**Kick-off: crop-spraying hexacopter**

Spraying contractors and farm co-operatives keep asking our dealers for a way to treat terraces, wet ground and small plots that a tractor would rut or can't reach. We will build a battery-powered, six-rotor spraying drone with a 20 litre tank and folding arms. Dealers will sell and repair it, so ordinary workshop tools must do. Plan on 1,000 a year.

**Work**
- It carries 20 kg of water-based spray and stays up for 9 minutes with that load.
- It sprays at least 2 litres a minute through standard flat-fan tips.
- If one rotor stops with the tank full, the others must still bring it down under control.
- It survives a level landing at three times its full weight.

**Size and mass**
- Open, it takes off from a farm track 2.7 m wide.
- Folded, it rides upright under a pick-up's cover: 1.2 m by 1.2 m, 0.85 m high.
- One person folds or opens it in two minutes without tools.
- Two people lift it empty, so no more than 25 kg with its packs.

**Power**
- It uses two of the lithium packs that our dealers already stock and charge: 22.2 V, 22 Ah, 86 x 200 x 61 mm, 2.5 kg each. They are changed at the field's edge, between tank fills.

**Environment**
- Rain, dust, sun and its own spray. The electronics need IP64.

**Cost**
- Factory cost should stay below 3,000 euros without packs. Tooling has to pay for itself at this volume, so count the moulds before you ask for them.

Processes and suppliers are open. Please come back with a layout, the load cases, and a plain list of what is met and what still needs testing.

## Design

## Lifting 42 kg on the dealers' packs

The liquid weighs 20 kg. I allow 22 kg for the machine with its packs, so it takes off at 42 kg, or 412 N, and each rotor lifts 69 N in hover.

The packs hold 2 x 22.2 V x 22 Ah = 977 Wh. I plan to use about three quarters, 750 Wh, which over nine minutes gives 5 kW. A 30 inch propeller sweeps 0.456 m², and 69 N on that disc needs 540 W in theory, 3.2 kW for six. So 65 % from pack to air is enough. With 24 inch propellers the same sum gives 4.1 kW in theory and 6.3 kW from the packs, which is only seven minutes. I take 762 mm. The rotors stand 814 mm from the centre and from each other, which leaves 52 mm between tips and makes the machine 2,390 mm across.

If one rotor stops, the opposite one must throttle back, and four carry the weight at 103 N each. I size each for 147 N. I estimate that this takes 5.2 N m at 4,000 rpm, and hover 2.4 N m at 2,750 rpm. A direct-drive outrunner with 3.4 N m rated and 6.5 N m peak covers both. A small geared motor would need a sealed, greased gearbox in the spray, six times over. Lift leaves the bell through the shaft's head and end screw into a pair of 6901 bearings, whose rating is many times 147 N.

The packs run in series: 5 kW is then 113 A, against 225 A in parallel. The price is that one failed pack stops everything. The flight controller therefore reads each pack's voltage and lands the drone while both still hold. The sum alone can't tell a pack at 18 V beside one at 22 V from two sound ones at 20 V. So the power module reports the sum, and a thin lead from the link between the packs gives one pack's share. A 10 kΩ resistor where that lead starts holds a short to 2.5 mA. A sudden failure would still drop it, so it must not fly over people. Whether that rule will do is still to be asked of you; if not, the packs must run in parallel, with motors, pump and electronics for 22.2 V, and plugs and leads for twice the current. I leave out a main fuse, which would be one more thing that can stop all six rotors. A short is left to the packs' own protection, whose cut-off must still be checked against the leads. Each pack has one keyed anti-spark plug, which lies inside the ring of propellers, so the transmitter must stop them before anyone pulls it.

The speed controllers sit in the pods under the motors, where the propellers' wash cools them through a die-cast cover. In the closed body they would heat each other. Full throttle is 5.2 N m x 419 rad/s = 2.2 kW, or 49 A before losses; the controller may give 60 A for seconds.

## Arms that fold round the body

Arms that fold upwards would stand more than 1 m high. Arms that fold down would put their nozzles, which hang 278 mm below the arm, under the tank and among its hoses. So they fold flat, all the same way round. The hinges sit 400 mm from the centre and therefore 400 mm apart, and the rotor is 414 mm further out, so each folded arm just spans the gap to the next hinge. With hinges closer to the body, each folded arm would run past the next hinge. The blades first swing back along their arms.

At full thrust the hinge sees 147 N x 0.414 m = 61 N m. The upright pin lets the arm swing back, and through a tongue only 16 mm high it would hold that moment loosely. A threaded sleeve slides over the joint and bears on a flange beyond it. A lever latch would be quicker, but it grips one side only and needs adjusting as it wears. The sleeve needs five and a half turns by hand, and a greased O-ring keeps it from shaking loose.

Inboard, the arm is a 35 x 1.5 mm aluminium tube. At its locating hole in the clamp the moment is 147 N x 0.706 m = 104 N m. The section there, less the holes, has a modulus of about 1,010 mm³, so it bears 103 MPa, against a yield of 276 MPa for 6061-T6. At the hole's edge the stress peaks near 246 MPa, three times the whole tube's 82 MPa, so its fatigue life must be worked out before release. Outboard I buy carbon tube, 35 x 2 mm. Each piece weighs 105 g where aluminium would weigh 183 g, which saves nearly half a kilogram in all. Using carbon inboard too would cost more where the mass matters less.

The power and signal leads run inside the arm in one sheath, through an 18 mm bore in the hinge. Two loose turns in each tube give about 65 mm of slack for the fold.

## A hub without a big mould

A moulded or cast hub would need a large tool for 1,000 pieces. Instead, two laser-cut 2 mm plates stand 48 mm apart, with a pair of die-cast saddles on each arm between them. The 104 N m becomes a push in one plate and a pull in the other: 104 N m / 50 mm = 2.1 kN. One saddle shape serves above and below the tube, so one die makes 12,000 a year.

The same counting settles the rest. Pod castings, blades and tube tees are needed by the thousand and get dies or moulds. Legs, skids and braces are sawn tube. The visible shell needs its shape and weather resistance, so skirt and canopy are moulded in ASA. Gaskets close the bay above and below, and rubber boots close the arm notches.

## Twenty litres between the legs

Tank, liquid and packs weigh about 27 kg. Hung from the bottom plate they would need a cradle of their own. The legs already pass the tank's flanks, so four clamps hold it there. The packs lie on its deck, strapped down between two lips, and leave to the rear once unstrapped and unplugged. The filler stands ahead of the body, and the floor falls towards an outlet in the middle.

A 3 g landing puts 42 kg x 9.81 x 3 / 4 = 309 N on each leg. The legs lean 22 degrees and would spread, so a cross brace ties each pair, 89 mm up the leg from the skid's axis. An 18 x 1.5 mm tube then bears about 38 MPa. The skids, of the same tube, bear more: the middle of each rubber pad lies 101.5 mm beyond its leg, which gives 31 N m and 106 MPa.

The tank is rotationally moulded in polyethylene. Its moulds are cheap enough for 1,000 a year and it comes out in one piece with its necks. Screw pockets in the flanks and rear would lie across the mould's opening and need loose pieces in it, so those screws go into bosses welded on the skin.

A bought 5 L/min diaphragm pump feeds four 015 tips under the side and rear arms. At 3 bar each passes 0.6 L/min, 2.4 in all. Each has a valve against dripping.

## Building and mending it

The bottom plate takes the leg sockets and the power board first, then the arms in their saddles, then the top plate. The pods follow, each drawing its harness in through the arm, then avionics, skirt and canopy. Legs, tank, braces and skids go on next, and the propellers last. With canopy and tray off, an arm's leads unplug; its pod then comes off with four clamp screws and takes its harness along. On a spraying arm the hose is pulled from its fitting first. A controller's five power leads are soldered, so changing one means a soldering iron.

## Against the memo

- **20 kg, 20 litres:** I estimate that the tank holds 21 litres, less what the baffles take up; to be checked by filling with them in.
- **9 minutes:** the energy is there at 5 kW; the power is to be tested in flight.
- **2 L/min:** 2.4 with 3 bar at the tips; the loss in the hoses is to be tested.
- **One rotor out:** 4 x 147 N = 588 N against 412 N. Control is to be tested, and it may not hold its heading. At 103 N each motor gives about 3.6 N m, a little above its rating, so the descent must be short.
- **3 g landing:** legs and skids hold on paper, at 38 and 106 MPa against a yield of 276 MPa. The plastic tees, the tank's clamps and its welded bosses are to be tested.
- **2.7 m open:** met, 2.39 m.
- **Folded:** met, about 1.05 by 0.96 m, and 0.73 m high with the antenna.
- **Two minutes, no tools:** no tools are needed; the time is to be tested, with six sleeves to turn.
- **Ordinary tools:** partly met. Most pieces are screwed, but the tubes are bonded into the hinges, so a broken arm is changed whole; dealers order it as one spare part.
- **25 kg:** I estimate 22 kg; to be weighed.
- **Dealers' packs:** at their nominal size they fit the deck, but with only 1 mm to spare between the lips' rubber strips; to be tried with real packs, which vary and swell; if they bind, the lips must move apart.
- **IP64:** to be tested on body and pods. The motors are open, with varnished windings. At the shafts and leads, only bearings and grommets part them from the controllers' rooms, so the bearings must be ordered with seals and the grommets must fit tightly.
- **Sun and spray:** not shown. ASA bears the weather; the other plastics, the seals and the anodising are still to be checked against sunlight, and all of them, ASA too, against the sprays in use.
- **3,000 euros:** not costed. The plate hub, the shared saddle, the sawn tubes and the rotationally moulded tank serve it. The whole drone must be costed before any tool is ordered, with its six casting dies, thirteen injection moulds, two extrusion dies for sleeves and tank clamps, and the tools for tank and rubber.

Weak spots remain. The sleeve has 0.2 mm of play on the hinge, which may show at the rotor; the swing there must be worked out, and the bore made closer if it upsets control. The canopy squeezes its gasket least at nose and tail, far from its screws; if it leaks there, it needs more of them. The blades' necks need a fatigue test. Surging liquid can upset the drone near people, and the need to calm it is missed so far: loose baffles must go in through the filler's 84 mm bore and be flown with a half-full tank. Their shape and number are still to be worked out, so that they calm the liquid, keep off the outlet and take up no more than the litre to spare.

The model that follows doesn't yet have the baffles. They must be in, and flown together with the reading of each pack, before we sell the drone; the prices hold up only the order for tools.

design.py (build123d, millimetres) builds the pieces and their assembly, and ends with product, the parts list, where each made piece names the folder of its shop programs. Part 1 of 4:

FILE: design.py
"""Six-rotor crop spraying drone with folding arms and a 20 litre tank."""

from functools import cache
from math import cos, pi, radians, sin, tan

from build123d import *


# ---------------------------------------------------------------- layout
ARMS = range(6)  # anticlockwise from the right-hand arm
SPRAY_ARMS = range(4)  # the side and rear arms carry nozzles
ARM_STEP, ARM_Z, ROTOR_R = 60, 598, 814
ROTOR_ANGLES = (-110, -10, 177, -53.5, -54.5, -109)
VALVE_ANGLES = (270, 0, 90, 0)  # where each nozzle's drip valve points
CLEAR = {2.5: 2.9, 3: 3.4, 4: 4.5, 5: 5.5}  # clearance holes
PITCH = {2.5: 0.45, 3: 0.5, 4: 0.7, 5: 0.8, 6: 1}
CAST_OUT, CAST_IN, DRAFT = 1.5, 3, 1  # draft of die castings, outside and inside, and of mouldings
CAST_ROUND, SHUT_OFF = 1.2, 4  # inside corners of castings; the lean of faces where a tool's halves meet
SPLIT = 0.4  # each half of a clamp stands this far off the tube's axis

# ---------------------------------------------------------------- centre frame
PLATE_T, PLATE_GAP, PLATE_FLATS = 2, 48, (154, 151)  # flats: to the arm faces, and to those between
DECK_Z, BELLY_Z = ARM_Z + PLATE_GAP / 2 + PLATE_T, ARM_Z - PLATE_GAP / 2 - PLATE_T
SADDLE_R, SADDLE_L, SADDLE_WALL, SADDLE_POST, SADDLE_TAP = 108, 56, 2.5, 9.6, 10.5
SADDLE_BOLTS = [(x, y) for x in (-22, 22) for y in (-23.5, 23.5)]
SADDLE_EAR_Y, SADDLE_EAR_W, SADDLE_EAR_H, SADDLE_EAR_ROUND = 24.5, 12, 8.5, 3  # the ears for the clamping screws, and their blend into the shell
SADDLE_LEAD_D, SADDLE_LEAD_L = 3.2, 6.5  # cored leads of the tapped holes
PEG_D, PEG_H, PEG_HOLE = 5, 2.5, 5.3  # keys the root tube
WELL_FLAT, CLINCH_HOLE = 58, 4.2
GROMMETS = [(0, 0), (-70, 40), (70, -40), (0, 64)]  # battery leads; pump leads; antenna and flow meter leads; the lead that reads one pack
GROMMET_HOLES, MAIN_LEAD, THICK_LEAD, THIN_LEAD, LEAD_OFFSET = (32, 16, 16, 6), 9, 4, 2.2, 2
SPARE_HOLES = [(x * side, y) for x, y in ((28, -134), (28, -110), (66, -84), (66, 84)) for side in (-1, 1)]
SOCKET_X, SOCKET_Y, SOCKET_EAR = 19, 118, 17  # a socket for each pack
SOCKET_SCREWS = [(side * SOCKET_X, SOCKET_Y + end * SOCKET_EAR) for side in (-1, 1) for end in (-1, 1)]
BELLY_SEAL_T, BELLY_SEAL_LAP, BELLY_SEAL_BITE = 2, 4, 0.5  # its lap on the plate, and its squeeze against the skirt
BOARD_FLAT, BOARD_T, BOARD_LIFT = 50, 2, 10  # distribution board
BOARD_SCREW_R, BOARD_SCREW_ANGLES = 47, (90, 210, 330)
XT60_R, XT60_PINS, XT30_R, XT30_PINS, XT30_ANGLES, FEED_PADS = 33, 7.2, 46, 5, (30, 150, 270), 7.5
XT60_HOLE, XT30_HOLE, FEED_HOLE = 4.5, 1.8, 6.5
BOARD_Z = BELLY_Z + BOARD_LIFT
TRAY_SIZE, TRAY_T, TRAY_LIFT, TRAY_CORNER = (146, 138), 1.5, 16, 28
TRAY_SCREWS = [(x, y) for x in (-36, 36) for y in (-62, 62)]
TRAY_Z = DECK_Z - PLATE_T + TRAY_LIFT
TRAY_SLOT_Y, TRAY_SLOT = 58, (48, 15)

# ---------------------------------------------------------------- shell
SKIRT_Z, SKIRT_FLATS, SKIRT_WALL, SKIRT_DRAFT, SKIRT_FLANGE = 568, (160, 157), 2.4, 2, (146, 143)
SKIRT_TOP = DECK_Z + SKIRT_WALL
NOTCH_R, NOTCH_DRAFT, LEDGE = 23, 3, (84, 3)
SHELL_SCREW_R, LOBE_D = 135, 16
CANOPY_SCREW_ANGLES, SKIRT_SCREW_ANGLES = (30, 150, 210, 330), (90, 270)
GASKET_T, GASKET_GAP, GASKET_FLATS, GASKET_W = 2, 1.2, (156.5, 153.5), 6  # the foam ends under the canopy's rim
CANOPY_Z, CANOPY_TOP, CANOPY_WALL, CANOPY_FLATS = SKIRT_TOP + GASKET_GAP, 688, 2.2, (157, 154)
CANOPY_LEANS = (10, 12, 20, 15)  # walls, from the side round to the nose
CANOPY_ROOF = [((150, 0, 642), 0, 22), ((37, 143, 663), 37, 27), ((0, 145, 663), 90, 17)]  # a point, bearing and slope of each facet
CANOPY_ROUND, WELL_D, WELL_ROUND = 4, 9.5, 1.2
NOSE_Z, NOSE_SIZE, NOSE_BROW, NOSE_DEPTH, NOSE_WALL = 601, (100, 32), 3, 27, 2
LAMP_X, LAMP_D, CAMERA_D, NOSE_SCREW_X = 33, 19, 12, 16
LAMP_BOARD, NOSE_CABLE = (90, 24), (0, -5, 8)  # the board; place and size of the cable hole
SMALL_BOARD_T = 1.6
BOOT_END, BOOT_FLANGE, BOOT_R, BOOT_WALL = 184, (68, 56), 27, 2
BOOT_BORE, BOOT_FACE = 33.2, SKIRT_FLATS[0] - 0.3  # stretched over the tube, and pressed against the skirt

# ---------------------------------------------------------------- arms
ARM_D, ROOT_WALL, CARBON_WALL, ROOT_START = 35, 1.5, 2, 78
HINGE_R, PIN_Y, PIN_D, PIN_L, KNUCKLE_R, FOLD = 400, 14, 6, 28, 6, 112  # the pin lies under the sleeve
SOCKET_D, SOCKET_BORE, RELIEF_BORE, CABLE_BORE, NOSE_D = 41, 35.1, 31, 18, 45
FORK_END, FORK_SEAT, FORK_FLOOR, FORK_BOLT = -89, -29, -17, -81  # from the joint face
TONGUE_END, TONGUE_SEAT, TONGUE_FLOOR, TONGUE_BOLT, COLLAR_X, COLLAR_D = 61, 22, 18, 56.5, 52, 44
PILOT_X, FLANGE_X, FLANGE_T = 12, 20, 4
TONGUE_W, SLOT_W, SLOT_DEPTH, SPOT_D, HINGE_FILLET, BORE_LEAD_IN = 16, 16.2, 10, 16, 6.5, 1.5
THREAD_D, THREAD_PITCH, THREAD_FROM, THREAD_TO = 48, 2, -22, -11
SLEEVE_D, SLEEVE_BORE, SLEEVE_TRAVEL, FLUTES, FLUTE_R, FLUTE_ROOT = 54, 48.2, 42, 12, 5, 52
RING_CORD, GROOVE_D, GROOVE_X, GROOVE_W = 2, 44.6, 15.5, 2.7  # O-ring 44 x 2, greased, squeezed 10% by the sleeve
BUNG_D, BUNG_L, BUNG_HOLE = 31.6, 4, 9
POWER_LEAD, SIGNAL_LEAD, HARNESS_D, HARNESS_Z = 4.2, 2.2, 9.5, -6.5  # the three leads of an arm lie in one sheath; its height at the pod
COIL_R, COIL_PITCH, COIL_TURNS = 10, 110, 2  # it lies in a loose coil in each tube, which gives 65 mm of slack for the fold
TIE_RS, TIE_W, TIE_T = (250, 630), 4.8, 1.2
MAST_R, MAST_D, MAST_L, MAST_CLAMP_W, PUCK = 274, 6, 96, 10, (56, 14)

# ---------------------------------------------------------------- pods, from the rotor's axis at the height of the arm
POD_D, POD_TOP, POD_BOTTOM, POD_DECK, POD_BORE = 91, 7, -14, 3, 85
NECK_END, TUBE_END, NECK_W, NECK_WALL, CLAMP_END = -102, -66, 46, 2.5, -48
EAR_X, EAR_SIZE, EAR_T, CLAMP_EAR_T, EAR_ROUND = -87, (20, 54), 8.6, 8.6, 3  # the ears of base and clamp, and their blend into the shell
CLAMP_SCREWS = [(x, y) for x in (-92, -82) for y in (-22.5, 22.5)]  # tightened crosswise with 0.7 N m
POD_PEG_HOLE, LIGHT_WAY = 5.1, (8.5, -4.5, 5)  # the tube's hole for the peg; place and size of the hole for the light's leads
ESC_D, ESC_LIFT, LEAD_HOLE, ESC_PAD, ESC_PAD_X, ESC_PAD_T = 83, 1.2, 3.75, (28, 48), 11, 1.5
COVER_TOP = POD_BOTTOM - SMALL_BOARD_T  # the controller is clamped between base and cover, and sets the gasket's squeeze
COVER_SCREW_R, COVER_BOTTOM, COVER_FLOOR, COVER_PAD, COVER_PAD_D = 38.5, -20, COVER_TOP - ESC_LIFT, -21.5, 38
POD_GASKET, COVER_SLITS, COVER_SLIT, COVER_SLIT_R = (90, 84, 2), 36, (15, 1.6), 34
ROD_SCREW_Y = 14.5
LENS_X, LENS_SIZE, LENS_H, LENS_SCREW_Y, LENS_ROOM, LIGHT_BOARD = -54.5, (17, 46), 13, 17.5, (13, 24), (11, 22)
LIGHT_DROP, LIGHT_LEADS = 3, 8.3
SUPPLY_PAD, SIGNAL_PLUG, LIGHT_PLUG = (-25, 9), (-21, 0), (-21, 18.5)  # the throttle's plug is a JST SH and the light's a JST GH, so that they can't be swapped
PHASE_R, PHASE_D, PHASE_ANGLES = 34, 6.4, (-30, 0, 30)
STATOR_D, STATOR_BORE, STATOR_Z, STATOR_H, SLOTS, POLES, AIR_GAP = 83, 45, 13, 18, 36, 42, 0.4
CARRIER_D, CARRIER_TOP, CARRIER_SCREW_R, CARRIER_LIP = 48, 31.5, 17.5, 21
BEARING_BORE, BEARING_D, BEARING_W, BEARING_ZS = 12, 24, 6, (7.3, 24)  # 6901, between the pod's deck and the carrier's lip
SPACER_L = BEARING_ZS[1] - BEARING_ZS[0] - BEARING_W
YOKE_Z, YOKE_TOP, YOKE_BORE, YOKE_EDGE, BELL_TOP, BELL_WEB, BELL_SPIGOT = 9, 34, 87.4, 0.4, 39, 2.5, 31.5
BELL_BOSS_D, BELL_BOSS_Z, BELL_HUB_D = 46, 33, 15.5
FAN_VANES, FAN_VANE, FAN_PORT_W = 12, (16, 2.4, 1.8), 15
SHAFT_HEAD, SHAFT_FOOT, END_WASHER = (17, 2), 7.6, (15, 1.2)

# ---------------------------------------------------------------- propellers, 30 x 11 inch
PIVOT_R, EYE_D, EYE_T, SEAT_T, SEAT_EAR_T, SEAT_EAR, BAR_T, BLADE_WASHER = 38, 25, 8, 9, 3.5, (29, 41), 5, (22, 10.4, 1.5)
BAR_W, PIVOT_HOLE, EYE_WEB, EYE_CORE, EYE_BLEND = 23, 6.2, 4, (7.2, 9.8), 0.8
BUSH_D, BUSH_SEAT, BUSH_SINK, EYE_HOLE = 9.95, 10, 1, 10.2
DISC_SPRING, SPRING_GAP = (20, 10.2, 0.5, 1.15), 0.7  # DIN 2093 C 20: outside, bore, thickness, free height; 250 N as fitted
SEAT_SCREWS = [(x, y) for x in (-10, 10) for y in (-16, 16)]
BUSH_Z, BLADE_Z = BELL_TOP + SEAT_T - BUSH_SINK, BELL_TOP + SEAT_T + BLADE_WASHER[2] + EYE_T / 2
BAR_Z = BLADE_Z + EYE_T / 2 + BLADE_WASHER[2] + SPRING_GAP
BUSH_L = BAR_Z - BUSH_Z
# A rotor lifts 69 N at 2,750 rpm, which is the loaded hover, and 147 N at 4,000 rpm and 5.2 N m, which is full throttle on 44.4 V.
# span from the pivot, leading edge, trailing edge, thickness, pitch angle, rise, thickness of the trailing edge, camber in % of the chord
BLADE_ROWS = [(4, 11, -10.5, 3.6, 0, 0, 4.5, 0), (16, 12.5, -11, 3.8, 4, 0, 4.5, 0), (30, 18, -13, 4.6, 13, 0, 2.6, 3), (50, 24, -21, 4.8, 19, 0, 1.2, 6), (72, 28, -29, 4.4, 19, 0, 0.9, 6),
              (100, 29, -29, 4.2, 17.5, 0.5, 0.9, 6), (135, 28, -26.5, 3.9, 14.5, 1, 0.9, 6), (170, 26, -24, 3.6, 12.5, 1.5, 0.9, 6), (205, 23.5, -21, 3.3, 10.5, 2, 0.9, 6),
              (240, 20.5, -18, 3, 9.5, 3, 0.9, 6), (275, 17, -15, 2.6, 8.5, 3.5, 0.9, 6), (310, 13, -12, 2.3, 8, 4, 0.9, 6), (343, 8, -9, 2, 7.5, 5, 0.9, 6)]

# ---------------------------------------------------------------- landing gear
LEG_D, LEG_WALL, LEG_LEAN, LEG_Y, SKID_X, PAD_D = 18, 1.5, 22, 58, 348, 28
SKID_Z, SKID_L, PAD_L = PAD_D / 2, 470, 151
PAD_BORE = 17.4  # stretched over the skid
LEG_SPAN = (BELLY_Z - SKID_Z) / cos(radians(LEG_LEAN))  # along the leg, from the bottom plate to the skid's axis
LEG_TOP_X = SKID_X - LEG_SPAN * sin(radians(LEG_LEAN))
LEG_START, LEG_L, LEG_BOLT, STAY_BOLT, TANK_CLAMP, BRACE_AT = 7, 585, 19, 150, 184, 513  # along the leg
BARREL_D, BARREL_L, FOOT_SIZE, FOOT_T, FOOT_SCREWS = 25.5, 32, (16, 54), 6, [(-2, -19), (-2, 19)]
BRACE_D, BRACE_WALL, BRACE_L = 16, 1, 602
BRACE_PEG_X, BRACE_PEG_D, BRACE_PEG_H, BRACE_HOLE = 26, 4, 2, 4.2  # keys the brace in its tee
TEE_WALL, TEE_BOSS, TEE_BOSS_H, TEE_GRIP, TEE_PILOT = 2.5, 8, 5.5, 8.5, 2.8  # for 3.5 thread-forming screws
SKID_TEE_SCREWS = [(14.5, 14.5), (14.5, 34)]  # the same again from the other half
BRACE_TEE_SCREWS = [(20, 13.5), (10, -13.5)]
STAY_T, STAY_W, STAY_X, STAY_BOW, STAY_BEND_R, STAY_FOOT, STAY_FOOT_BOLT = 3, 10, 94, (141, 500), 4, 22, 15

# ---------------------------------------------------------------- tank and spray gear
TANK_WALL, TANK_ROUND, TANK_BLEND, TANK_GAP, TANK_TOP, TANK_BOTTOM, TANK_REAR = 3, 10, 2, 17, 466, 279, 220
TANK_SIDE_X = LEG_TOP_X + (BELLY_Z - TANK_TOP) * tan(radians(LEG_LEAN)) - TANK_GAP / cos(radians(LEG_LEAN))
# a point, bearing and slope of each facet; a slope of 90 is upright, more than that faces down
TANK_HEEL = ((0, TANK_REAR, 316), 90, 171)
TANK_FACETS = [((0, 0, TANK_TOP), 0, 0), ((0, 0, TANK_BOTTOM), 0, 180), ((TANK_SIDE_X, 0, TANK_TOP), 0, 90 - LEG_LEAN), ((183, 0, 378), 0, 100), ((174, 0, 340), 0, 146),
               ((0, -180, 345), -90, 88), ((0, -180, 340), -90, 152), ((134, -178, 345), -36, 86),
               ((0, TANK_REAR, 345), 90, 90), TANK_HEEL, ((140, TANK_REAR, 345), 36, 86), ((160, 150, 352), 14, 145)]
TANK_CHIN, PROW_TOP, PROW_BACK, PROW_FLARE, PROW_BILGE = ((0, -280, 329), -90, 166.5), 473, ((0, -128, TANK_TOP), 90, 60), 21, ((58, -180, 305), -14, 143)
BEAD_DEPTH, CHANNEL, CHANNEL_Y, TOP_BEAD = 6, (42, 105), -120, (150, 44)  # the gutter under the prow; beads under the straps
FILLER_Y, FILLER_D, FILLER_TOP, FILLER_THREAD, FILLER_PITCH, FILLER_RIM = -225, 110, 488, 98, 3, 507
OUTLET_BOSS, OUTLET_STEP, OUTLET_THREAD, OUTLET_PITCH, OUTLET_RIM = 56, 271, 36, 3, 258
FILLER_BORE, OUTLET_BORE, CAP_SKIRT, CAP_RIB_D, CAP_RIB_SINK = 84, 26, 2.4, 3.6, 0.2
THREAD_DRAFT, THREAD_PLAY = 0.6, 1.2  # the draft of a cap's thread; the necks' threads are this much under size, which takes up the mouldings' scatter and leaves 1 mm of flank
STRAINER_RIM = (89, 1.2)
CAP_H, OUTLET_CAP_H, OUTLET_HUB, CAP_WALL, CAP_RIBS, SEAL_T, SEAL_GAP = 22, 16, 7, 3, 24, 2, 1.6
FILLER_SEAL, OUTLET_SEAL = (FILLER_THREAD + 0.1, STRAINER_RIM[0] + 1), (OUTLET_THREAD - 0.5, OUTLET_THREAD - 12)
STUD_D, ELBOW_SEAL = 12, (17, 12)  # the outlet elbow's M12 x 1.5 bulkhead stud
INSERT_D, INSERT_L, INSERT_FLANGE, SMALL_INSERT_D, SMALL_INSERT_L = 9, 11, (12, 2), 6, 8  # inserts M5 and M3, set hot in blind moulded pockets
WELD_BOSS, WELD_FOOT, BOSS_INSERT_D = (12, 9), (20, 2), 8  # the mould can't draw pockets in the flanks and the rear, so their M5 inserts come in bosses that are spin-welded on the whole wall
DECK_INSERTS, DECK_HOLE, METER_HOLE = [(x, y) for x in (-60, 60) for y in (-112, 112)], 8, 4  # the holes over the inserts take up the moulding's scatter
PUMP_Z, PUMP_INSERTS = 322, [(x, z) for x in (-31, 31) for z in (362, 412)]
RADAR_INSERTS = [(x, y) for x in (-34, 34) for y in (-246, -186)]  # free, for a height radar
METER_AT, METER_EARS, METER_DROP, SMALL_FLANGE = (96, 180), (26, 44), 22, (7, 0.8)
TANK_SCREW_Y, TANK_LUG, TANK_CLAMP_H, TANK_CLAMP_D, TANK_CLAMP_L, TANK_SLIT = 16, 9.5, 6, 25, 22, 1.5
BATTERY, BATTERY_ROUND, BATTERY_PLATE, BATTERY_PLATE_T = (86, 200, 61), 4, (176, 244), 2
LIP_W, LIP_H, LIP_Y, LIP_BEND_R, LIP_RELIEF, LIP_STRIP = 90, 10, 102.5, 2, 3, (8, 2)  # the packs stand between two lips, each faced with a rubber strip
PLATE_WASHER = (15, 5.3, 2)
BATTERY_PAD, BATTERY_PAD_T, PAD_WINDOW, PAD_CORNER = (82, 196), 2, (50, 164), 6
CRADLE_Z = TANK_TOP + INSERT_FLANGE[1] + BATTERY_PLATE_T
BATTERY_Z, BATTERY_X = CRADLE_Z + BATTERY_PAD_T, (BATTERY_PLATE[0] - BATTERY[0]) / 2
STRAP_YS, STRAP_W, STRAP_T = (-55, 55), 25, 1.5
POLE_X, POLE_Z, POLE_BOSS = 8, 28, (30, 4, 14)  # where a pack's two leads leave it
ROD_D, ROD_WALL, ROD_START, ROD_L, ROD_SLOT_AT, ROD_SLOT = 14, 1, -15, 176, -88, (30, 7)  # from the pod's cover
ROD_SOCKET_D, ROD_SOCKET_L, ROD_FLANGE = 20, 55, (38, 4)
ROD_WEB, ROD_ROUND, ROD_ROOT, ROD_STOP_W, ROD_STOP_H = 2.5, 1.5, 1, 1.5, 2  # the socket's floor, its corners inside and at the flange, and the ribs that the rod stops on
NOZZLE_PINCH, NOZZLE_LUGS = (-12, 6), 7  # x and z of the screw that clamps a nozzle on its rod; the width that it draws together
NOZZLE_Z = ROD_START - ROD_L
ELBOW_Z, HOSE_D, SUCTION_D, DROP_HOSE_D = 231, 8, 10, 6


# ================================================================ helpers
def polar(r, angle):
    return r * cos(radians(angle)), r * sin(radians(angle))


def slope(height, angle):
    return height * tan(radians(angle))


def outline(points, plane=Plane.XY):
    with BuildSketch(plane) as sketch:
        Polygon(*points, align=None)
    return sketch.sketch


def twelve_sided(flats, z=0, less=0):
    """The body's outline: six faces for the arms and six between them."""
    to_arm, between = flats[0] - less, flats[1] - less
    half = (between - to_arm * cos(radians(30))) / sin(radians(30))
    corners = [Vector(to_arm, side * half).rotate(Axis.Z, ARM_STEP * k) for k in ARMS for side in (-1, 1)]
    return outline([(p.X, p.Y) for p in corners], Plane.XY.offset(z))


def turned(points, mode=Mode.ADD, at=(0, 0)):
    """Revolves (radius, z) points about an upright axis."""
    revolve(outline(points, Plane.XZ).moved(Pos(*at)), Axis((*at, 0), (0, 0, 1)), mode=mode)


def turned_x(points, mode=Mode.ADD):
    """Revolves (x, radius) points about X."""
    revolve(outline(points), Axis.X, mode=mode)


def rod(d, at, along, length, mode=Mode.ADD):
    add(Solid.make_cylinder(d / 2, length, Plane(at, z_dir=along)), mode=mode)


def drilled(d, places, along, depth):
    add([Solid.make_cylinder(d / 2, depth, Plane(at, z_dir=along)) for at in places], mode=Mode.SUBTRACT)


def holes(d, places, z0, z1):
    drilled(d, [(x, y, z0) for x, y in places], (0, 0, z1 - z0), abs(z1 - z0))


def posts(d, places, z0, z1, draft, mode=Mode.ADD):
    """Cones of diameter d at z0 that narrow toward z1 by the draft."""
    h = abs(z1 - z0)
    add([Solid.make_cone(d / 2, d / 2 - slope(h, draft), h, Plane((x, y, z0), z_dir=(0, 0, z1 - z0))) for x, y in places], mode=mode)


def block(size, at, z0, z1, draft=0, corner=0, turn=0):
    """A block of that size at z0, which narrows toward z1 by the draft."""
    less = slope(abs(z1 - z0), draft)
    with BuildPart() as part:
        for z, off in ((z0, 0), (z1, less)):
            with BuildSketch(Plane((*at, z)).rotated((0, 0, turn))):
                if corner:
                    RectangleRounded(size[0] - 2 * off, size[1] - 2 * off, corner - off)
                else:
                    Rectangle(size[0] - 2 * off, size[1] - 2 * off)
        loft(ruled=True)
    return part.part


def half_round(d, start, length, side=1, draft=DRAFT, turn=0):
    """Half of a round bar along X on one side of a clamp's split; its ends are drafted."""
    bar = Solid.make_cylinder(d / 2, length + 4, Plane((start - 2, 0, 0), z_dir=(1, 0, 0), x_dir=(0, 0, -side)))
    return (bar & block((length, 2 * d), (start + length / 2, 0), side * SPLIT, side * d, draft)).rotate(Axis.Z, turn)


def facet(point, bearing, tilt, inset=0):
    """A plane through the point, whose normal leans from the upright by tilt, toward the bearing."""
    normal = Vector(*polar(sin(radians(tilt)), bearing), cos(radians(tilt)))
    return Plane(Vector(point) - normal * inset, z_dir=normal)


def faceted(facets, inset=0):
    """What lies behind all of these facets and their mirror images on the left."""
    with BuildPart() as part:
        with Locations((0, 0, 400)):
            Box(900, 900, 900)
        for (x, y, z), bearing, tilt in facets:
            split(bisect_by=facet((x, y, z), bearing, tilt, inset), keep=Keep.BOTTOM)
            if x:
                split(bisect_by=facet((-x, y, z), 180 - bearing, tilt, inset), keep=Keep.BOTTOM)
    return part.part


def make_ring(outside, bore, length):
    with BuildPart() as part:
        with BuildSketch():
            Circle(outside / 2)
            Circle(bore / 2, mode=Mode.SUBTRACT)
        extrude(amount=length)
    return part.part


# ================================================================ centre frame
def saddle_bolts():
    return [tuple(Vector(SADDLE_R + x, y).rotate(Axis.Z, ARM_STEP * k))[:2] for k in ARMS for x, y in SADDLE_BOLTS]


def fourfold(places):
    return [(sx * x, sy * y) for sx in (1, -1) for sy in (-1, 1) for x, y in places]


FOOT_HOLES = fourfold([(LEG_TOP_X + x, LEG_Y + y) for x, y in FOOT_SCREWS])
STAY_HOLES = fourfold([(STAY_X, LEG_Y + LEG_D / 2 + STAY_FOOT_BOLT)])
BOARD_SCREWS = [polar(BOARD_SCREW_R, a) for a in BOARD_SCREW_ANGLES]
CANOPY_SCREWS = [polar(SHELL_SCREW_R, a) for a in CANOPY_SCREW_ANGLES]
SKIRT_SCREWS = [polar(SHELL_SCREW_R, a) for a in SKIRT_SCREW_ANGLES]


def make_bottom_plate():
    with BuildPart() as part:
        extrude(twelve_sided(PLATE_FLATS), PLATE_T)
        holes(CLEAR[4], saddle_bolts() + FOOT_HOLES + STAY_HOLES + SPARE_HOLES, 0, PLATE_T)
        holes(CLEAR[3], SOCKET_SCREWS, 0, PLATE_T)
        holes(CLINCH_HOLE, BOARD_SCREWS, 0, PLATE_T)
        for place, d in zip(GROMMETS, GROMMET_HOLES):
            holes(d, [place], 0, PLATE_T)
    return part.part


def make_top_plate():
    with BuildPart() as part:
        extrude(twelve_sided(PLATE_FLATS), PLATE_T)
        with BuildSketch() as well:
            RegularPolygon(WELL_FLAT, 6, major_radius=False, rotation=30)
            fillet(well.vertices(), 12)
        extrude(amount=PLATE_T, mode=Mode.SUBTRACT)
        holes(CLEAR[4], saddle_bolts(), 0, PLATE_T)
        holes(CLINCH_HOLE, TRAY_SCREWS + CANOPY_SCREWS + SKIRT_SCREWS, 0, PLATE_T)
    return part.part


def make_saddle(machined=True):
    """Half of an arm's root clamp; its tapped ear faces the other half's cored one, and a plate is screwed to its posts"""
    top, bolt_x, bolt_y = PLATE_GAP / 2, *SADDLE_BOLTS[-1]
    with BuildPart() as part:
        add(half_round(ARM_D + 2 * SADDLE_WALL, -SADDLE_L / 2, SADDLE_L, draft=CAST_OUT))
        add(block((2 * bolt_x, 2 * bolt_y + 4), (0, 0), SPLIT, SPLIT + SADDLE_WALL, CAST_OUT))
        for x in (-bolt_x, bolt_x):
            add(block((4, 2 * bolt_y), (x, 0), SPLIT, top, CAST_OUT))
        posts(SADDLE_POST, SADDLE_BOLTS, SPLIT, top, CAST_OUT)
        add([block((SADDLE_POST - 1, 8), (x, y * 0.8), SPLIT, top / 2, CAST_OUT) for x, y in SADDLE_BOLTS])  # blends the posts into the shell
        for side in (-1, 1):
            add(block((SADDLE_EAR_W, 14), (0, side * (SADDLE_EAR_Y - 2.5)), SPLIT, SPLIT + SADDLE_EAR_H, CAST_OUT, 2))
            fillet(part.edges(Select.NEW).filter_by(lambda e: e.center().Z > SPLIT + SADDLE_WALL + 0.1), SADDLE_EAR_ROUND)
        rod(ARM_D, (-SADDLE_L, 0, 0), (1, 0, 0), 2 * SADDLE_L, Mode.SUBTRACT)
        posts(PEG_D, [(0, 0)], ARM_D / 2 + 0.5, ARM_D / 2 - PEG_H, CAST_IN)
        posts(CLEAR[4], [(0, -SADDLE_EAR_Y)], SPLIT + SADDLE_EAR_H, SPLIT, -CAST_IN, Mode.SUBTRACT)
        posts(5.5, SADDLE_BOLTS, SPLIT, top - SADDLE_TAP - 1, CAST_IN, Mode.SUBTRACT)
        if machined:
            holes(4, [(0, SADDLE_EAR_Y)], SPLIT, SPLIT + SADDLE_EAR_H)
            holes(4, SADDLE_BOLTS, SPLIT, top)
        else:
            posts(SADDLE_LEAD_D, SADDLE_BOLTS, top, top - SADDLE_LEAD_L, CAST_IN, Mode.SUBTRACT)
            posts(SADDLE_LEAD_D, [(0, SADDLE_EAR_Y)], SPLIT, SPLIT + SADDLE_LEAD_L, CAST_IN, Mode.SUBTRACT)
    return part.part


def make_distribution_board():
    with BuildPart() as part:
        with BuildSketch() as board:
            RegularPolygon(BOARD_FLAT, 6, major_radius=False, rotation=30)
        extrude(amount=BOARD_T)
        holes(3.2, BOARD_SCREWS, 0, BOARD_T)
        holes(FEED_HOLE, [(-FEED_PADS, 0), (FEED_PADS, 0)], 0, BOARD_T)
        for d, r, pitch, angles in ((XT60_HOLE, XT60_R, XT60_PINS, [ARM_STEP * k for k in ARMS]), (XT30_HOLE, XT30_R, XT30_PINS, XT30_ANGLES)):
            holes(d, [tuple(Vector(r, side * pitch / 2).rotate(Axis.Z, angle))[:2] for angle in angles for side in (-1, 1)], 0, BOARD_T)
    return part.part


def make_tray():
    """Carries the avionics over the well"""
    with BuildPart() as part:
        with BuildSketch() as tray:
            Rectangle(*TRAY_SIZE)
            chamfer(tray.vertices(), TRAY_CORNER)
            with Locations((0, -TRAY_SLOT_Y), (0, TRAY_SLOT_Y)):
                SlotOverall(*TRAY_SLOT, mode=Mode.SUBTRACT)
        extrude(amount=TRAY_T)
        holes(CLEAR[3], TRAY_SCREWS, 0, TRAY_T)
    return part.part


# ================================================================ shell
NOSE_FACE = Plane((0, slope(NOSE_Z - SKIRT_Z, SKIRT_DRAFT) - SKIRT_FLATS[1], NOSE_Z), x_dir=(1, 0, 0), z_dir=facet((0, 0, 0), -90, 90 - SKIRT_DRAFT).z_dir)
NOSE_SCREWS = [(-NOSE_SCREW_X, 0), (NOSE_SCREW_X, 0)]


def skirt_body(less, top):
    with BuildPart() as part:
        loft([twelve_sided(SKIRT_FLATS, SKIRT_Z, less), twelve_sided(SKIRT_FLATS, top, less + slope(top - SKIRT_Z, SKIRT_DRAFT))], ruled=True)
    return part.part


def skirt_notches():
    drop = ARM_Z - SKIRT_Z
    wide = NOTCH_R + slope(drop, NOTCH_DRAFT)
    with BuildPart() as part:
        with BuildSketch(*[Plane((*polar(SKIRT_FLANGE[0], ARM_STEP * k), ARM_Z), x_dir=(*polar(1, ARM_STEP * k + 90), 0), z_dir=(*polar(1, ARM_STEP * k), 0)) for k in ARMS]):
            with BuildLine():
                ThreePointArc((NOTCH_R, 0), (0, NOTCH_R - 1), (-NOTCH_R, 0))
                Polyline((-NOTCH_R, 0), (-wide, -drop), (wide, -drop), (NOTCH_R, 0))
            make_face()
        extrude(amount=20)
    return part.part


def skirt_opening():
    with BuildPart() as part:
        with BuildSketch(Plane.XY.offset(DECK_Z)):
            add(twelve_sided(SKIRT_FLANGE))
            with PolarLocations(SHELL_SCREW_R + LOBE_D / 2, 6, 30):
                SlotCenterToCenter(LOBE_D, LOBE_D, mode=Mode.SUBTRACT)
        extrude(amount=SKIRT_WALL)
    return part.part


def skirt_room():
    with BuildPart() as part:
        add(skirt_body(SKIRT_WALL, DECK_Z))
        fillet(part.edges().filter_by(lambda e: e.center().Z > SKIRT_Z + 0.1), SKIRT_WALL / 2)
    return part.part


def make_skirt(machined=True):
    """The red ring round the plates; it drops over the arms and its flange lies on the top plate."""
    with BuildPart() as part:
        add(skirt_body(0, SKIRT_TOP))
        add(block((LEDGE[0], 2 * LEDGE[1] + 2), (0, 1 - SKIRT_FLATS[1]), SKIRT_Z, SKIRT_Z + LEDGE[1], 10, 2))
        add(skirt_room(), mode=Mode.SUBTRACT)
        add(skirt_notches(), mode=Mode.SUBTRACT)
        add(skirt_opening(), mode=Mode.SUBTRACT)
        holes(CLEAR[3], CANOPY_SCREWS + SKIRT_SCREWS, DECK_Z, SKIRT_TOP)
        if machined:
            drilled(CLEAR[3], [NOSE_FACE.from_local_coords((*p, 1)) for p in NOSE_SCREWS], -NOSE_FACE.z_dir, 5)
            drilled(NOSE_CABLE[2], [NOSE_FACE.from_local_coords((*NOSE_CABLE[:2], 1))], -NOSE_FACE.z_dir, 5)
    return part.part


def make_belly_gasket():
    """Closes the bay: it lies on the bottom plate, and presses on the skirt all round and on the boots in its notches"""
    height = BELLY_Z + PLATE_T + BELLY_SEAL_T / 2 - SKIRT_Z
    lean, notch = slope(height, SKIRT_DRAFT), NOTCH_R + slope(ARM_Z - SKIRT_Z - height, NOTCH_DRAFT)
    with BuildPart() as part:
        with BuildSketch():
            add(twelve_sided(SKIRT_FLATS, less=SKIRT_WALL + lean - BELLY_SEAL_BITE))
            with PolarLocations(BOOT_FACE - lean + BELLY_SEAL_BITE, len(ARMS)):
                Rectangle(6, 2 * notch + BELLY_SEAL_BITE, align=(Align.MAX, Align.CENTER))
            add(twelve_sided(PLATE_FLATS, less=BELLY_SEAL_LAP), mode=Mode.SUBTRACT)
        extrude(amount=BELLY_SEAL_T)
    return part.part


def make_gasket():
    """Soft closed-cell EPDM foam, ASTM D1056 2A0, which the canopy's thin roof can squeeze all round."""
    with BuildPart() as part:
        extrude(twelve_sided(GASKET_FLATS), GASKET_T)
        extrude(twelve_sided(GASKET_FLATS, less=GASKET_W), GASKET_T, mode=Mode.SUBTRACT)
    return part.part


def canopy_body(inset):
    walls = [((*polar(CANOPY_FLATS[k % 2], 30 * k), CANOPY_Z), 30 * k, 90 - lean) for k, lean in enumerate(CANOPY_LEANS)]
    rear = [((round(x, 6), y, z), bearing, tilt) for (x, y, z), bearing, tilt in walls + CANOPY_ROOF]
    front = [((x, -y, z), -bearing, tilt) for (x, y, z), bearing, tilt in rear if y]
    with BuildPart() as part:
        add(faceted([((0, 0, CANOPY_TOP), 0, 0), ((0, 0, CANOPY_Z - inset), 0, 180), *rear, *front], inset))
        fillet(part.edges().filter_by(lambda e: e.center().Z > CANOPY_Z + 0.1), CANOPY_ROUND - inset)
    return part.part


@cache
def canopy_room():
    with BuildPart() as room:
        add(canopy_body(CANOPY_WALL))
        posts(WELL_D + 2 * CANOPY_WALL, CANOPY_SCREWS, SKIRT_TOP, CANOPY_TOP, -DRAFT, Mode.SUBTRACT)
        fillet(room.edges(Select.NEW).filter_by(lambda e: e.center().Z > CANOPY_Z), WELL_ROUND)  # where the wells meet the roof
    return room.part


def make_canopy():
    with BuildPart() as part:
        add(canopy_body(0))
        add(canopy_room(), mode=Mode.SUBTRACT)
        posts(WELL_D + 2 * CANOPY_WALL, CANOPY_SCREWS, SKIRT_TOP, CANOPY_Z, -DRAFT)  # screw wells
        posts(WELL_D, CANOPY_SCREWS, SKIRT_TOP + CANOPY_WALL, CANOPY_TOP, -DRAFT, Mode.SUBTRACT)
        fillet(part.edges().filter_by(lambda e: abs(e.center().Z - SKIRT_TOP - CANOPY_WALL) < 0.01), WELL_ROUND)
        holes(CLEAR[3], CANOPY_SCREWS, SKIRT_TOP, CANOPY_Z + CANOPY_WALL)
    return part.part


def nose_outline(z, less):
    less += slope(z, CAST_OUT)
    with BuildSketch(Plane.XY.offset(z)) as sketch:
        end, r = (NOSE_SIZE[0] - NOSE_SIZE[1]) / 2, NOSE_SIZE[1] / 2 - less
        with BuildLine():
            Line((-end, -r), (end, -r))
            ThreePointArc((end, -r), (end + r, 0), (end, r))
            ThreePointArc((end, r), (0, r + NOSE_BROW), (-end, r))
            ThreePointArc((-end, r), (-end - r, 0), (-end, -r))
        make_face()
    return sketch.sketch


def make_camera_housing():
    face = NOSE_DEPTH - 1
    with BuildPart() as part:
        loft([nose_outline(0, 0), nose_outline(NOSE_DEPTH, 0)], ruled=True)
        loft([nose_outline(0, NOSE_WALL), nose_outline(face - NOSE_WALL, NOSE_WALL)], ruled=True, mode=Mode.SUBTRACT)
        with BuildSketch(Plane.XY.offset(face)):
            SlotOverall(NOSE_SIZE[0] - 8, NOSE_SIZE[1] - 8)
        extrude(amount=1, mode=Mode.SUBTRACT)
        posts(6.6, NOSE_SCREWS, face - NOSE_WALL, SMALL_BOARD_T, DRAFT)
        fillet(part.edges().filter_by(lambda e: abs(e.center().Z - face + NOSE_WALL) < 0.01), NOSE_WALL / 2)  # behind the face and round the bosses
        posts(2.45, NOSE_SCREWS, SMALL_BOARD_T, face - NOSE_WALL - 0.5, 0.55, Mode.SUBTRACT)
        holes(LAMP_D + 0.1, [(-LAMP_X, 0), (LAMP_X, 0)], face - NOSE_WALL, face)
        holes(CAMERA_D + 0.1, [(0, 1)], face - NOSE_WALL, face)
    return part.part


def make_lamp_board():
    with BuildPart() as part:
        with BuildSketch():
            SlotOverall(*LAMP_BOARD)
        extrude(amount=SMALL_BOARD_T)
        holes(3.2, NOSE_SCREWS, 0, SMALL_BOARD_T)
        holes(NOSE_CABLE[2], [NOSE_CABLE[:2]], 0, SMALL_BOARD_T)
    return part.part


def boot_bore():
    back, r = SKIRT_FLATS[0], BOOT_BORE / 2
    with BuildPart() as part:
        turned_x([(back - 3, 0), (back - 3, BOOT_R - 4.8), (back, BOOT_R - 5), (back + 12, r), (BOOT_END, r), (BOOT_END, 0)])
    return part.part


def make_boot():
    """Seals an arm's notch in the skirt; drawn about the arm's axis."""
    low, back, r = SKIRT_Z - ARM_Z, BOOT_FACE, ARM_D / 2
    high, lean, front = low + BOOT_FLANGE[1], slope(BOOT_FLANGE[1], SKIRT_DRAFT), back + BOOT_WALL
    with BuildPart() as part:
        with BuildSketch(Plane.YZ.offset(back - lean)):
            with Locations((0, (low + high) / 2)):
                RectangleRounded(*BOOT_FLANGE, 5)
        extrude(amount=lean + BOOT_WALL)
        split(bisect_by=facet((back, 0, low), 0, 90 - SKIRT_DRAFT), keep=Keep.TOP)
        with BuildSketch():
            with BuildLine():
                ThreePointArc((front, BOOT_R - 1.5), (front + 9, r + 3.5), (BOOT_END, r + BOOT_WALL - 0.5))
                Polyline((BOOT_END, r + BOOT_WALL - 0.5), (BOOT_END, 0), (front, 0), (front, BOOT_R - 1.5))
            make_face()
        revolve(axis=Axis.X)
        add(boot_bore(), mode=Mode.SUBTRACT)
    return part.part


# ================================================================ arms
ROOT_L = HINGE_R + FORK_SEAT - ROOT_START
CARBON_L = ROTOR_R + TUBE_END - HINGE_R - TONGUE_SEAT


def make_root_tube():
    with BuildPart() as part:
        with BuildSketch(Plane.YZ):
            Circle(ARM_D / 2)
            Circle(ARM_D / 2 - ROOT_WALL, mode=Mode.SUBTRACT)
        extrude(amount=ROOT_L)
        holes(PEG_HOLE, [(SADDLE_R - ROOT_START, 0)], -ARM_D, ARM_D)
        holes(CLEAR[3], [(HINGE_R + FORK_BOLT - ROOT_START, 0)], -ARM_D, ARM_D)
    return part.part


def make_carbon_tube():
    bolt = TONGUE_BOLT - TONGUE_SEAT
    with BuildPart() as part:
        with BuildSketch(Plane.YZ):
            Circle(ARM_D / 2)
            Circle(ARM_D / 2 - CARBON_WALL, mode=Mode.SUBTRACT)
        extrude(amount=CARBON_L)
        holes(CLEAR[3], [(bolt, 0)], -ARM_D, ARM_D)
        drilled(CLEAR[3], [(bolt, -ARM_D, 0)], (0, 1, 0), 2 * ARM_D)
        holes(POD_PEG_HOLE, [(CARBON_L + EAR_X - TUBE_END, 0)], -ARM_D, 0)
    return part.part


def knuckle_path(side):
    """The joint face, the knuckle and the mitre that stops the fold; side is 1 on the fork and -1 on the tongue."""
    mitre, reach, r = tan(radians(FOLD / 2)), (THREAD_D if side > 0 else SLEEVE_D) / 2 + 2, KNUCKLE_R
    nose = (side * r * cos(radians(30)), PIN_Y - r / 2)
    with BuildLine() as path:
        FilletPolyline((0, -reach), (0, PIN_Y - 2 * r), nose, radius=HINGE_FILLET)
        ThreePointArc(nose, (side * r, PIN_Y), (0, PIN_Y + r))
        FilletPolyline((0, PIN_Y + r), (-side * r * mitre, PIN_Y + r), (-side * (reach - PIN_Y) * mitre, reach), radius=HINGE_FILLET)
    return path.wire()


def knuckle_waste(side):
    path = knuckle_path(side)
    ends = sorted((path @ 0, path @ 1), key=lambda p: p.Y)
    with BuildSketch() as sketch:
        with BuildLine():
            add(path)
            Polyline(ends[1], (side * 10, ends[1].Y), (side * 10, ends[0].Y), ends[0])
        make_face()
    return sketch.sketch


FORK_OUTSIDE = [(FORK_END, SOCKET_D / 2 - 0.5), (FORK_END + 0.5, SOCKET_D / 2), (THREAD_FROM, SOCKET_D / 2), (THREAD_FROM, NOSE_D / 2), (THREAD_FROM + 1.5, THREAD_D / 2),
                (THREAD_TO, THREAD_D / 2), (THREAD_TO + 1.5, NOSE_D / 2), (KNUCKLE_R + 0.5, NOSE_D / 2)]
FORK_INSIDE = [(FORK_END, SOCKET_BORE / 2 + 0.5), (FORK_END + 0.5, SOCKET_BORE / 2), (FORK_SEAT, SOCKET_BORE / 2), (FORK_SEAT, RELIEF_BORE / 2), (FORK_FLOOR, RELIEF_BORE / 2),
               (FORK_FLOOR, CABLE_BORE / 2 + BORE_LEAD_IN), (FORK_FLOOR + BORE_LEAD_IN, CABLE_BORE / 2), (KNUCKLE_R + 0.5, CABLE_BORE / 2)]
TONGUE_OUTSIDE = [(TONGUE_END, COLLAR_D / 2 - 0.5), (TONGUE_END - 0.5, COLLAR_D / 2), (COLLAR_X, COLLAR_D / 2), (COLLAR_X - 4, SOCKET_D / 2), (FLANGE_X + FLANGE_T, SOCKET_D / 2),
                  (FLANGE_X + FLANGE_T, SLEEVE_D / 2 - 1), (FLANGE_X + FLANGE_T - 1, SLEEVE_D / 2), (FLANGE_X, SLEEVE_D / 2), (FLANGE_X, THREAD_D / 2), (PILOT_X + 1.5, THREAD_D / 2), (PILOT_X, NOSE_D / 2), (-KNUCKLE_R - 0.5, NOSE_D / 2)]
TONGUE_INSIDE = [(TONGUE_END, SOCKET_BORE / 2 + 0.5), (TONGUE_END - 0.5, SOCKET_BORE / 2), (TONGUE_SEAT, SOCKET_BORE / 2), (TONGUE_SEAT, RELIEF_BORE / 2), (TONGUE_FLOOR, RELIEF_BORE / 2),
                 (TONGUE_FLOOR, CABLE_BORE / 2 + BORE_LEAD_IN), (TONGUE_FLOOR - BORE_LEAD_IN, CABLE_BORE / 2), (-KNUCKLE_R - 0.5, CABLE_BORE / 2)]
CHEEK_CORNER, CHEEK_Y, CABLE_SLOT = 4.5, -3, 9


def make_hinge_fork():
    with BuildPart() as part:
        turned_x(FORK_OUTSIDE + FORK_INSIDE[::-1])
        extrude(knuckle_waste(1), NOSE_D, both=True, mode=Mode.SUBTRACT)
        add(block((2 * SLOT_DEPTH, 2 * NOSE_D), (0, 0), -SLOT_W / 2, SLOT_W / 2), mode=Mode.SUBTRACT)
        holes(SPOT_D, [(0, PIN_Y)], PIN_L / 2, NOSE_D)
        holes(PIN_D, [(0, PIN_Y)], -NOSE_D, NOSE_D)
        holes(CLEAR[3], [(FORK_BOLT, 0)], -NOSE_D, NOSE_D)
    return part.part


def make_hinge_tongue():
    with BuildPart() as part:
        turned_x(TONGUE_OUTSIDE + TONGUE_INSIDE[::-1])
        turned_x([(GROOVE_X, GROOVE_D / 2), (GROOVE_X + GROOVE_W, GROOVE_D / 2), (GROOVE_X + GROOVE_W, SLEEVE_D / 2), (GROOVE_X, SLEEVE_D / 2)], Mode.SUBTRACT)
        extrude(knuckle_waste(-1), NOSE_D, both=True, mode=Mode.SUBTRACT)
        with BuildSketch(Plane.YZ.offset(PILOT_X)):  # room for the fork's lugs
            with Locations(*[(CHEEK_Y + THREAD_D / 2, side * (TONGUE_W + THREAD_D) / 2) for side in (1, -1)]):
                RectangleRounded(THREAD_D, THREAD_D, CHEEK_CORNER)
            with Locations((CHEEK_Y + CABLE_SLOT / 2, 0)):  # so that the bore leaves no knife edge beside the harness
                Rectangle(CABLE_SLOT, THREAD_D)
        extrude(amount=-2 * PILOT_X, mode=Mode.SUBTRACT)
        holes(PIN_D, [(0, PIN_Y)], -NOSE_D, NOSE_D)
        holes(CLEAR[3], [(TONGUE_BOLT, 0)], -NOSE_D, NOSE_D)
        drilled(3, [(TONGUE_BOLT, -NOSE_D, 0)], (0, 1, 0), 2 * NOSE_D)
    return part.part


SLEEVE_OUTSIDE = [(FLANGE_X, SLEEVE_D / 2 - 0.5), (FLANGE_X - 1, SLEEVE_D / 2 + 0.5), (THREAD_FROM + 7, SLEEVE_D / 2 + 0.5), (THREAD_FROM, SLEEVE_D / 2 - 1.6)]
SLEEVE_INSIDE = [(FLANGE_X, SLEEVE_BORE / 2 + 0.5), (FLANGE_X - 1.5, SLEEVE_BORE / 2), (THREAD_TO, SLEEVE_BORE / 2), (THREAD_TO, THREAD_D / 2), (THREAD_FROM, THREAD_D / 2)]
SLEEVE_CORE = 44


def sleeve_section():
    """The fluted extrusion that the sleeves are turned from."""
    with BuildSketch() as sketch:
        Circle(SLEEVE_D / 2)
        with PolarLocations(FLUTE_ROOT / 2 + FLUTE_R, FLUTES):
            Circle(FLUTE_R, mode=Mode.SUBTRACT)
    return sketch.sketch


def make_lock_sleeve():
    """Screws along the fork, over the joint, and bears on the tongue's flange; the O-ring's drag keeps it from shaking loose."""
    with BuildPart() as part:
        with BuildSketch(Plane.YZ.offset(THREAD_FROM)):
            add(sleeve_section())
        extrude(amount=FLANGE_X - THREAD_FROM)
        turned_x(SLEEVE_OUTSIDE + SLEEVE_INSIDE[::-1], Mode.INTERSECT)
    return part.part


def make_lead_bung():
    """Is threaded on the harness before its plugs; it grips it in the carbon tube's end and keeps water from the pod; +Y is up on the drone"""
    with BuildPart() as part:
        with BuildSketch():
            Circle(BUNG_D / 2)
        extrude(amount=BUNG_L)
        holes(BUNG_HOLE, [(0, HARNESS_Z)], 0, BUNG_L)
    return part.part


MAST_FOOT, MAST_SOCKET, MAST_PINCH, PINCH_ANGLE, PINCH_W = ARM_D / 2 + 3, 13, ARM_D / 2 + 6.5, 35, 9


def mast_socket():
    return Solid.make_cone(MAST_D / 2 + 0.02, MAST_D / 2 + 0.14, MAST_SOCKET, Plane((0, MAST_FOOT, 0), z_dir=(0, 1, 0)))


def make_mast_clamp(machined=True):
    """A slit ring along Z; +Y is up on the drone, and the pinch screw lies behind the arm."""
    with BuildPart() as part:
        for side in (1, -1):
            end = side * MAST_CLAMP_W / 2
            posts(ARM_D + 5, [(0, 0)], 0, end, DRAFT)
            add(block((10, MAST_SOCKET + 3), (0, MAST_FOOT + (MAST_SOCKET - 3) / 2), 0, end, DRAFT))
            add(block((10, PINCH_W), polar(MAST_PINCH - 1, PINCH_ANGLE), 0, end, DRAFT, turn=PINCH_ANGLE))
        for side in (1, -1):
            add(block((16, 1.5), polar(MAST_PINCH - 1, PINCH_ANGLE), 0, side * MAST_CLAMP_W, -DRAFT, turn=PINCH_ANGLE), mode=Mode.SUBTRACT)
            posts(ARM_D, [(0, 0)], 0, side * MAST_CLAMP_W, -0.5, Mode.SUBTRACT)
        add(mast_socket(), mode=Mode.SUBTRACT)
        if machined:
            drilled(CLEAR[3], [Vector(MAST_PINCH, -PINCH_W / 2).rotate(Axis.Z, PINCH_ANGLE)], (*polar(1, PINCH_ANGLE + 90), 0), PINCH_W)
    return part.part


def make_mast():
    with BuildPart() as part:
        Cylinder(MAST_D / 2, MAST_L, align=(Align.CENTER, Align.CENTER, Align.MIN))
    return part.part


# ================================================================ pods
COVER_SCREWS = [polar(COVER_SCREW_R, 45 + 90 * k) for k in range(4)]
CARRIER_SCREWS = [polar(CARRIER_SCREW_R, 45 + 90 * k) for k in range(4)]
PHASE_HOLES = [polar(PHASE_R, a) for a in PHASE_ANGLES]

SUPPLY_HOLES = [(SUPPLY_PAD[0], side * SUPPLY_PAD[1]) for side in (-1, 1)]  # plus, minus
LENS_SCREWS = [(LENS_X, -LENS_SCREW_Y), (LENS_X, LENS_SCREW_Y)]
ROD_SCREWS = [(0, -ROD_SCREW_Y), (0, ROD_SCREW_Y)]
NECK_D, TAP_DEPTH = ARM_D + 2 * NECK_WALL, 8
LAMP_WALL = LENS_X + LENS_ROOM[0] / 2  # between the lamp's room and the controller's
WALL_HOLES = [(0, HARNESS_Z, HARNESS_D + 0.5), LIGHT_WAY]  # y, z and size


def pod_rooms():
    """What the die's lower half forms inside the base: the controller's room and the lamp's."""
    with BuildPart() as part:
        posts(POD_BORE, [(0, 0)], POD_BOTTOM, POD_TOP - POD_DECK, CAST_IN)
        fillet(part.faces().sort_by(Axis.Z)[-1].edges(), CAST_ROUND)
        for k in range(4):
            add(block((16, 8.5), polar(COVER_SCREW_R + 3.75, 45 + 90 * k), POD_TOP, POD_BOTTOM, 2, 4, 45 + 90 * k), mode=Mode.SUBTRACT)
        add(block((LENS_ROOM[0], 2 * LENS_SCREW_Y - 7), (LENS_X, 0), POD_BOTTOM, -SPLIT, CAST_IN, 2))
        for side in (-1, 1):
            add(block((5, 6.5), (LENS_X + 7.5, side * 23.5 - side * 6), POD_BOTTOM, -4, CAST_IN, 2))
    return part.part


def pod_trough():
    """The tube's seat, round the peg that sets the rotor's axis upright, and the opening in the lip that the tube stops on."""
    with BuildPart() as part:
        add(half_round(ARM_D, NECK_END - 3, TUBE_END - NECK_END + 3.5, -1, CAST_OUT))
        add(half_round(ARM_D - 9, TUBE_END - 3, 11, -1, SHUT_OFF))
        posts(PEG_D, [(EAR_X, 0)], -ARM_D / 2 - 0.5, PEG_H - ARM_D / 2, CAST_IN, Mode.SUBTRACT)
    return part.part


def make_pod_base(machined=True):
    with BuildPart() as part:
        posts(POD_D, [(0, 0)], -SPLIT, POD_TOP, CAST_OUT)
        posts(POD_D, [(0, 0)], -SPLIT, POD_BOTTOM, CAST_OUT)
        add(block((32, NECK_W), (TUBE_END + 16, 0), -SPLIT, POD_BOTTOM, CAST_OUT, 4))
        add(half_round(NECK_D, NECK_END, TUBE_END + NECK_WALL - NECK_END + 0.5, -1, CAST_OUT))
        add(block(EAR_SIZE, (EAR_X, 0), -SPLIT, -SPLIT - EAR_T, CAST_OUT, 4.5))
        fillet(part.edges(Select.NEW).filter_by(lambda e: e.center().Z < -SPLIT - 0.1), EAR_ROUND)
        add(pod_trough(), mode=Mode.SUBTRACT)
        add(pod_rooms(), mode=Mode.SUBTRACT)
        posts(CARRIER_LIP + 0.5, [(0, 0)], POD_TOP - POD_DECK, POD_TOP, CAST_IN, Mode.SUBTRACT)
        if machined:
            holes(3, CLAMP_SCREWS, 0, -EAR_T - 1)
            holes(3, COVER_SCREWS + LENS_SCREWS, POD_BOTTOM, POD_BOTTOM + TAP_DEPTH)
            holes(2.5, COVER_SCREWS + LENS_SCREWS, POD_BOTTOM, POD_BOTTOM + TAP_DEPTH + 2)
            holes(CLEAR[4], CARRIER_SCREWS, 0, POD_TOP)
            holes(PHASE_D, PHASE_HOLES, 0, POD_TOP)
            for y, z, d in WALL_HOLES:
                drilled(d, [(LAMP_WALL - 2, y, z)], (1, 0, 0), 12)
    return part.part


def clamp_windows():
    with BuildPart() as part:
        for x in (EAR_X - 2, EAR_X + 12):
            add(block((8, 15), (x, 0), NECK_D / 2 + 1, ARM_D / 2 - 3, CAST_IN, 3))
    return part.part


def clamp_trough():
    return half_round(ARM_D, NECK_END - 3, CLAMP_END - NECK_WALL - NECK_END + 3, 1, CAST_IN)


def make_pod_clamp():
    with BuildPart() as part:
        add(half_round(NECK_D, NECK_END, CLAMP_END - NECK_END, 1, CAST_OUT))
        add(block(EAR_SIZE, (EAR_X, 0), SPLIT, SPLIT + CLAMP_EAR_T, CAST_OUT, 4.5))
        fillet(part.edges(Select.NEW).filter_by(lambda e: e.center().Z > SPLIT + 0.1), EAR_ROUND)
        add(clamp_trough(), mode=Mode.SUBTRACT)
        add(clamp_windows(), mode=Mode.SUBTRACT)
        posts(CLEAR[3], CLAMP_SCREWS, SPLIT + CLAMP_EAR_T, SPLIT, -CAST_IN, Mode.SUBTRACT)
    return part.part


PAD_STUDS = [(ESC_PAD_X + side * x, side * y) for side in (-1, 1) for x, y in ((ESC_PAD[0] / 2 + 1.3, -8), (ESC_PAD[0] / 2 + 1.3, 8), (0, ESC_PAD[1] / 2 + 1.3))]
COVER_SEAT = COVER_BOTTOM + 1.8  # under the heads of the cover's screws


def make_pod_cover(machined=True):
    """Closes the base and is the speed controller's heat sink."""
    rim = POD_D / 2 - slope(-POD_BOTTOM, CAST_OUT)
    with BuildPart() as part:
        turned([(0, COVER_TOP), (rim, COVER_TOP), (rim - 0.1, COVER_BOTTOM + 2.5), (rim - 1.6, COVER_BOTTOM), (COVER_PAD_D / 2 + 1.5, COVER_BOTTOM), (COVER_PAD_D / 2, COVER_PAD), (0, COVER_PAD)])
        posts(POD_GASKET[1], [(0, 0)], COVER_TOP, COVER_FLOOR, 10, Mode.SUBTRACT)
        fillet(part.edges().filter_by(GeomType.CIRCLE).filter_by(lambda e: abs(e.center().Z - COVER_FLOOR) < 0.01), 0.8)
        add([block((9.5, 7.5), polar(COVER_SCREW_R + 1, 45 + 90 * k), COVER_FLOOR, COVER_TOP, 10, 3.6, 45 + 90 * k) for k in range(4)])  # the controller lies on these
        posts(2.5, PAD_STUDS, COVER_FLOOR, COVER_FLOOR + 0.7, 10)  # they locate the thermal pad
        posts(8, PHASE_HOLES + SUPPLY_HOLES, COVER_FLOOR, COVER_FLOOR - 0.8, 15, Mode.SUBTRACT)  # room for the solder joints
        turned([(22.3, COVER_BOTTOM), (22.7, COVER_BOTTOM + 0.8), (24.3, COVER_BOTTOM + 0.8), (24.7, COVER_BOTTOM)], Mode.SUBTRACT)
        for angle in range(0, 360, 360 // COVER_SLITS):  # cooling slits, between the screws
            if abs(angle % 90 - 45) > 10:
                add(block(COVER_SLIT, polar(COVER_SLIT_R, angle), COVER_BOTTOM, COVER_BOTTOM + 1, 10, turn=angle), mode=Mode.SUBTRACT)
        for side in (-1, 1):
            add(block((9, 17), (side * 10, 0), COVER_PAD, COVER_PAD + 2.5, 10, 4), mode=Mode.SUBTRACT)
        posts(6.6, COVER_SCREWS, COVER_BOTTOM, COVER_SEAT, CAST_IN, Mode.SUBTRACT)
        posts(CLEAR[3] + 0.3, COVER_SCREWS, COVER_SEAT, COVER_TOP, CAST_IN, Mode.SUBTRACT)
        if machined:
            holes(3, ROD_SCREWS, COVER_PAD, COVER_FLOOR)
    return part.part


def make_pod_gasket():
    return make_ring(*POD_GASKET)


def make_pod_lens():
    """Hangs from z = 0; the light board lies on the ledge inside."""
    with BuildPart() as part:
        add(block(LENS_SIZE, (0, 0), 0, -LENS_H, 3, 4))
        fillet(part.faces().sort_by(Axis.Z)[0].edges(), 1.2)
        add(block(LENS_ROOM, (0, 0), 0, -LIGHT_DROP, 3, 1), mode=Mode.SUBTRACT)
        add(block((LENS_ROOM[0] - 1, LENS_ROOM[1] - 5), (0, 0), -LIGHT_DROP, 2 - LENS_H, 3, 1.5), mode=Mode.SUBTRACT)
        for side in (-1, 1):
            add(block((11.5, 6.6), (0, side * (LENS_SCREW_Y - 0.2)), -LENS_H, -3, DRAFT, 2), mode=Mode.SUBTRACT)
        holes(CLEAR[3], [(0, -LENS_SCREW_Y), (0, LENS_SCREW_Y)], 0, -3)
    return part.part


def make_light_board():
    with BuildPart() as part:
        with BuildSketch():
            Rectangle(*LIGHT_BOARD)
        extrude(amount=SMALL_BOARD_T)
    return part.part


def make_speed_controller():
    """All five leads stand in plated holes and are soldered from below, with the cover off"""
    with BuildPart() as part:
        with BuildSketch():
            Circle(ESC_D / 2)
        extrude(amount=SMALL_BOARD_T)
        holes(3.2, COVER_SCREWS, 0, SMALL_BOARD_T)
        holes(LEAD_HOLE, PHASE_HOLES + SUPPLY_HOLES, 0, SMALL_BOARD_T)
    return part.part
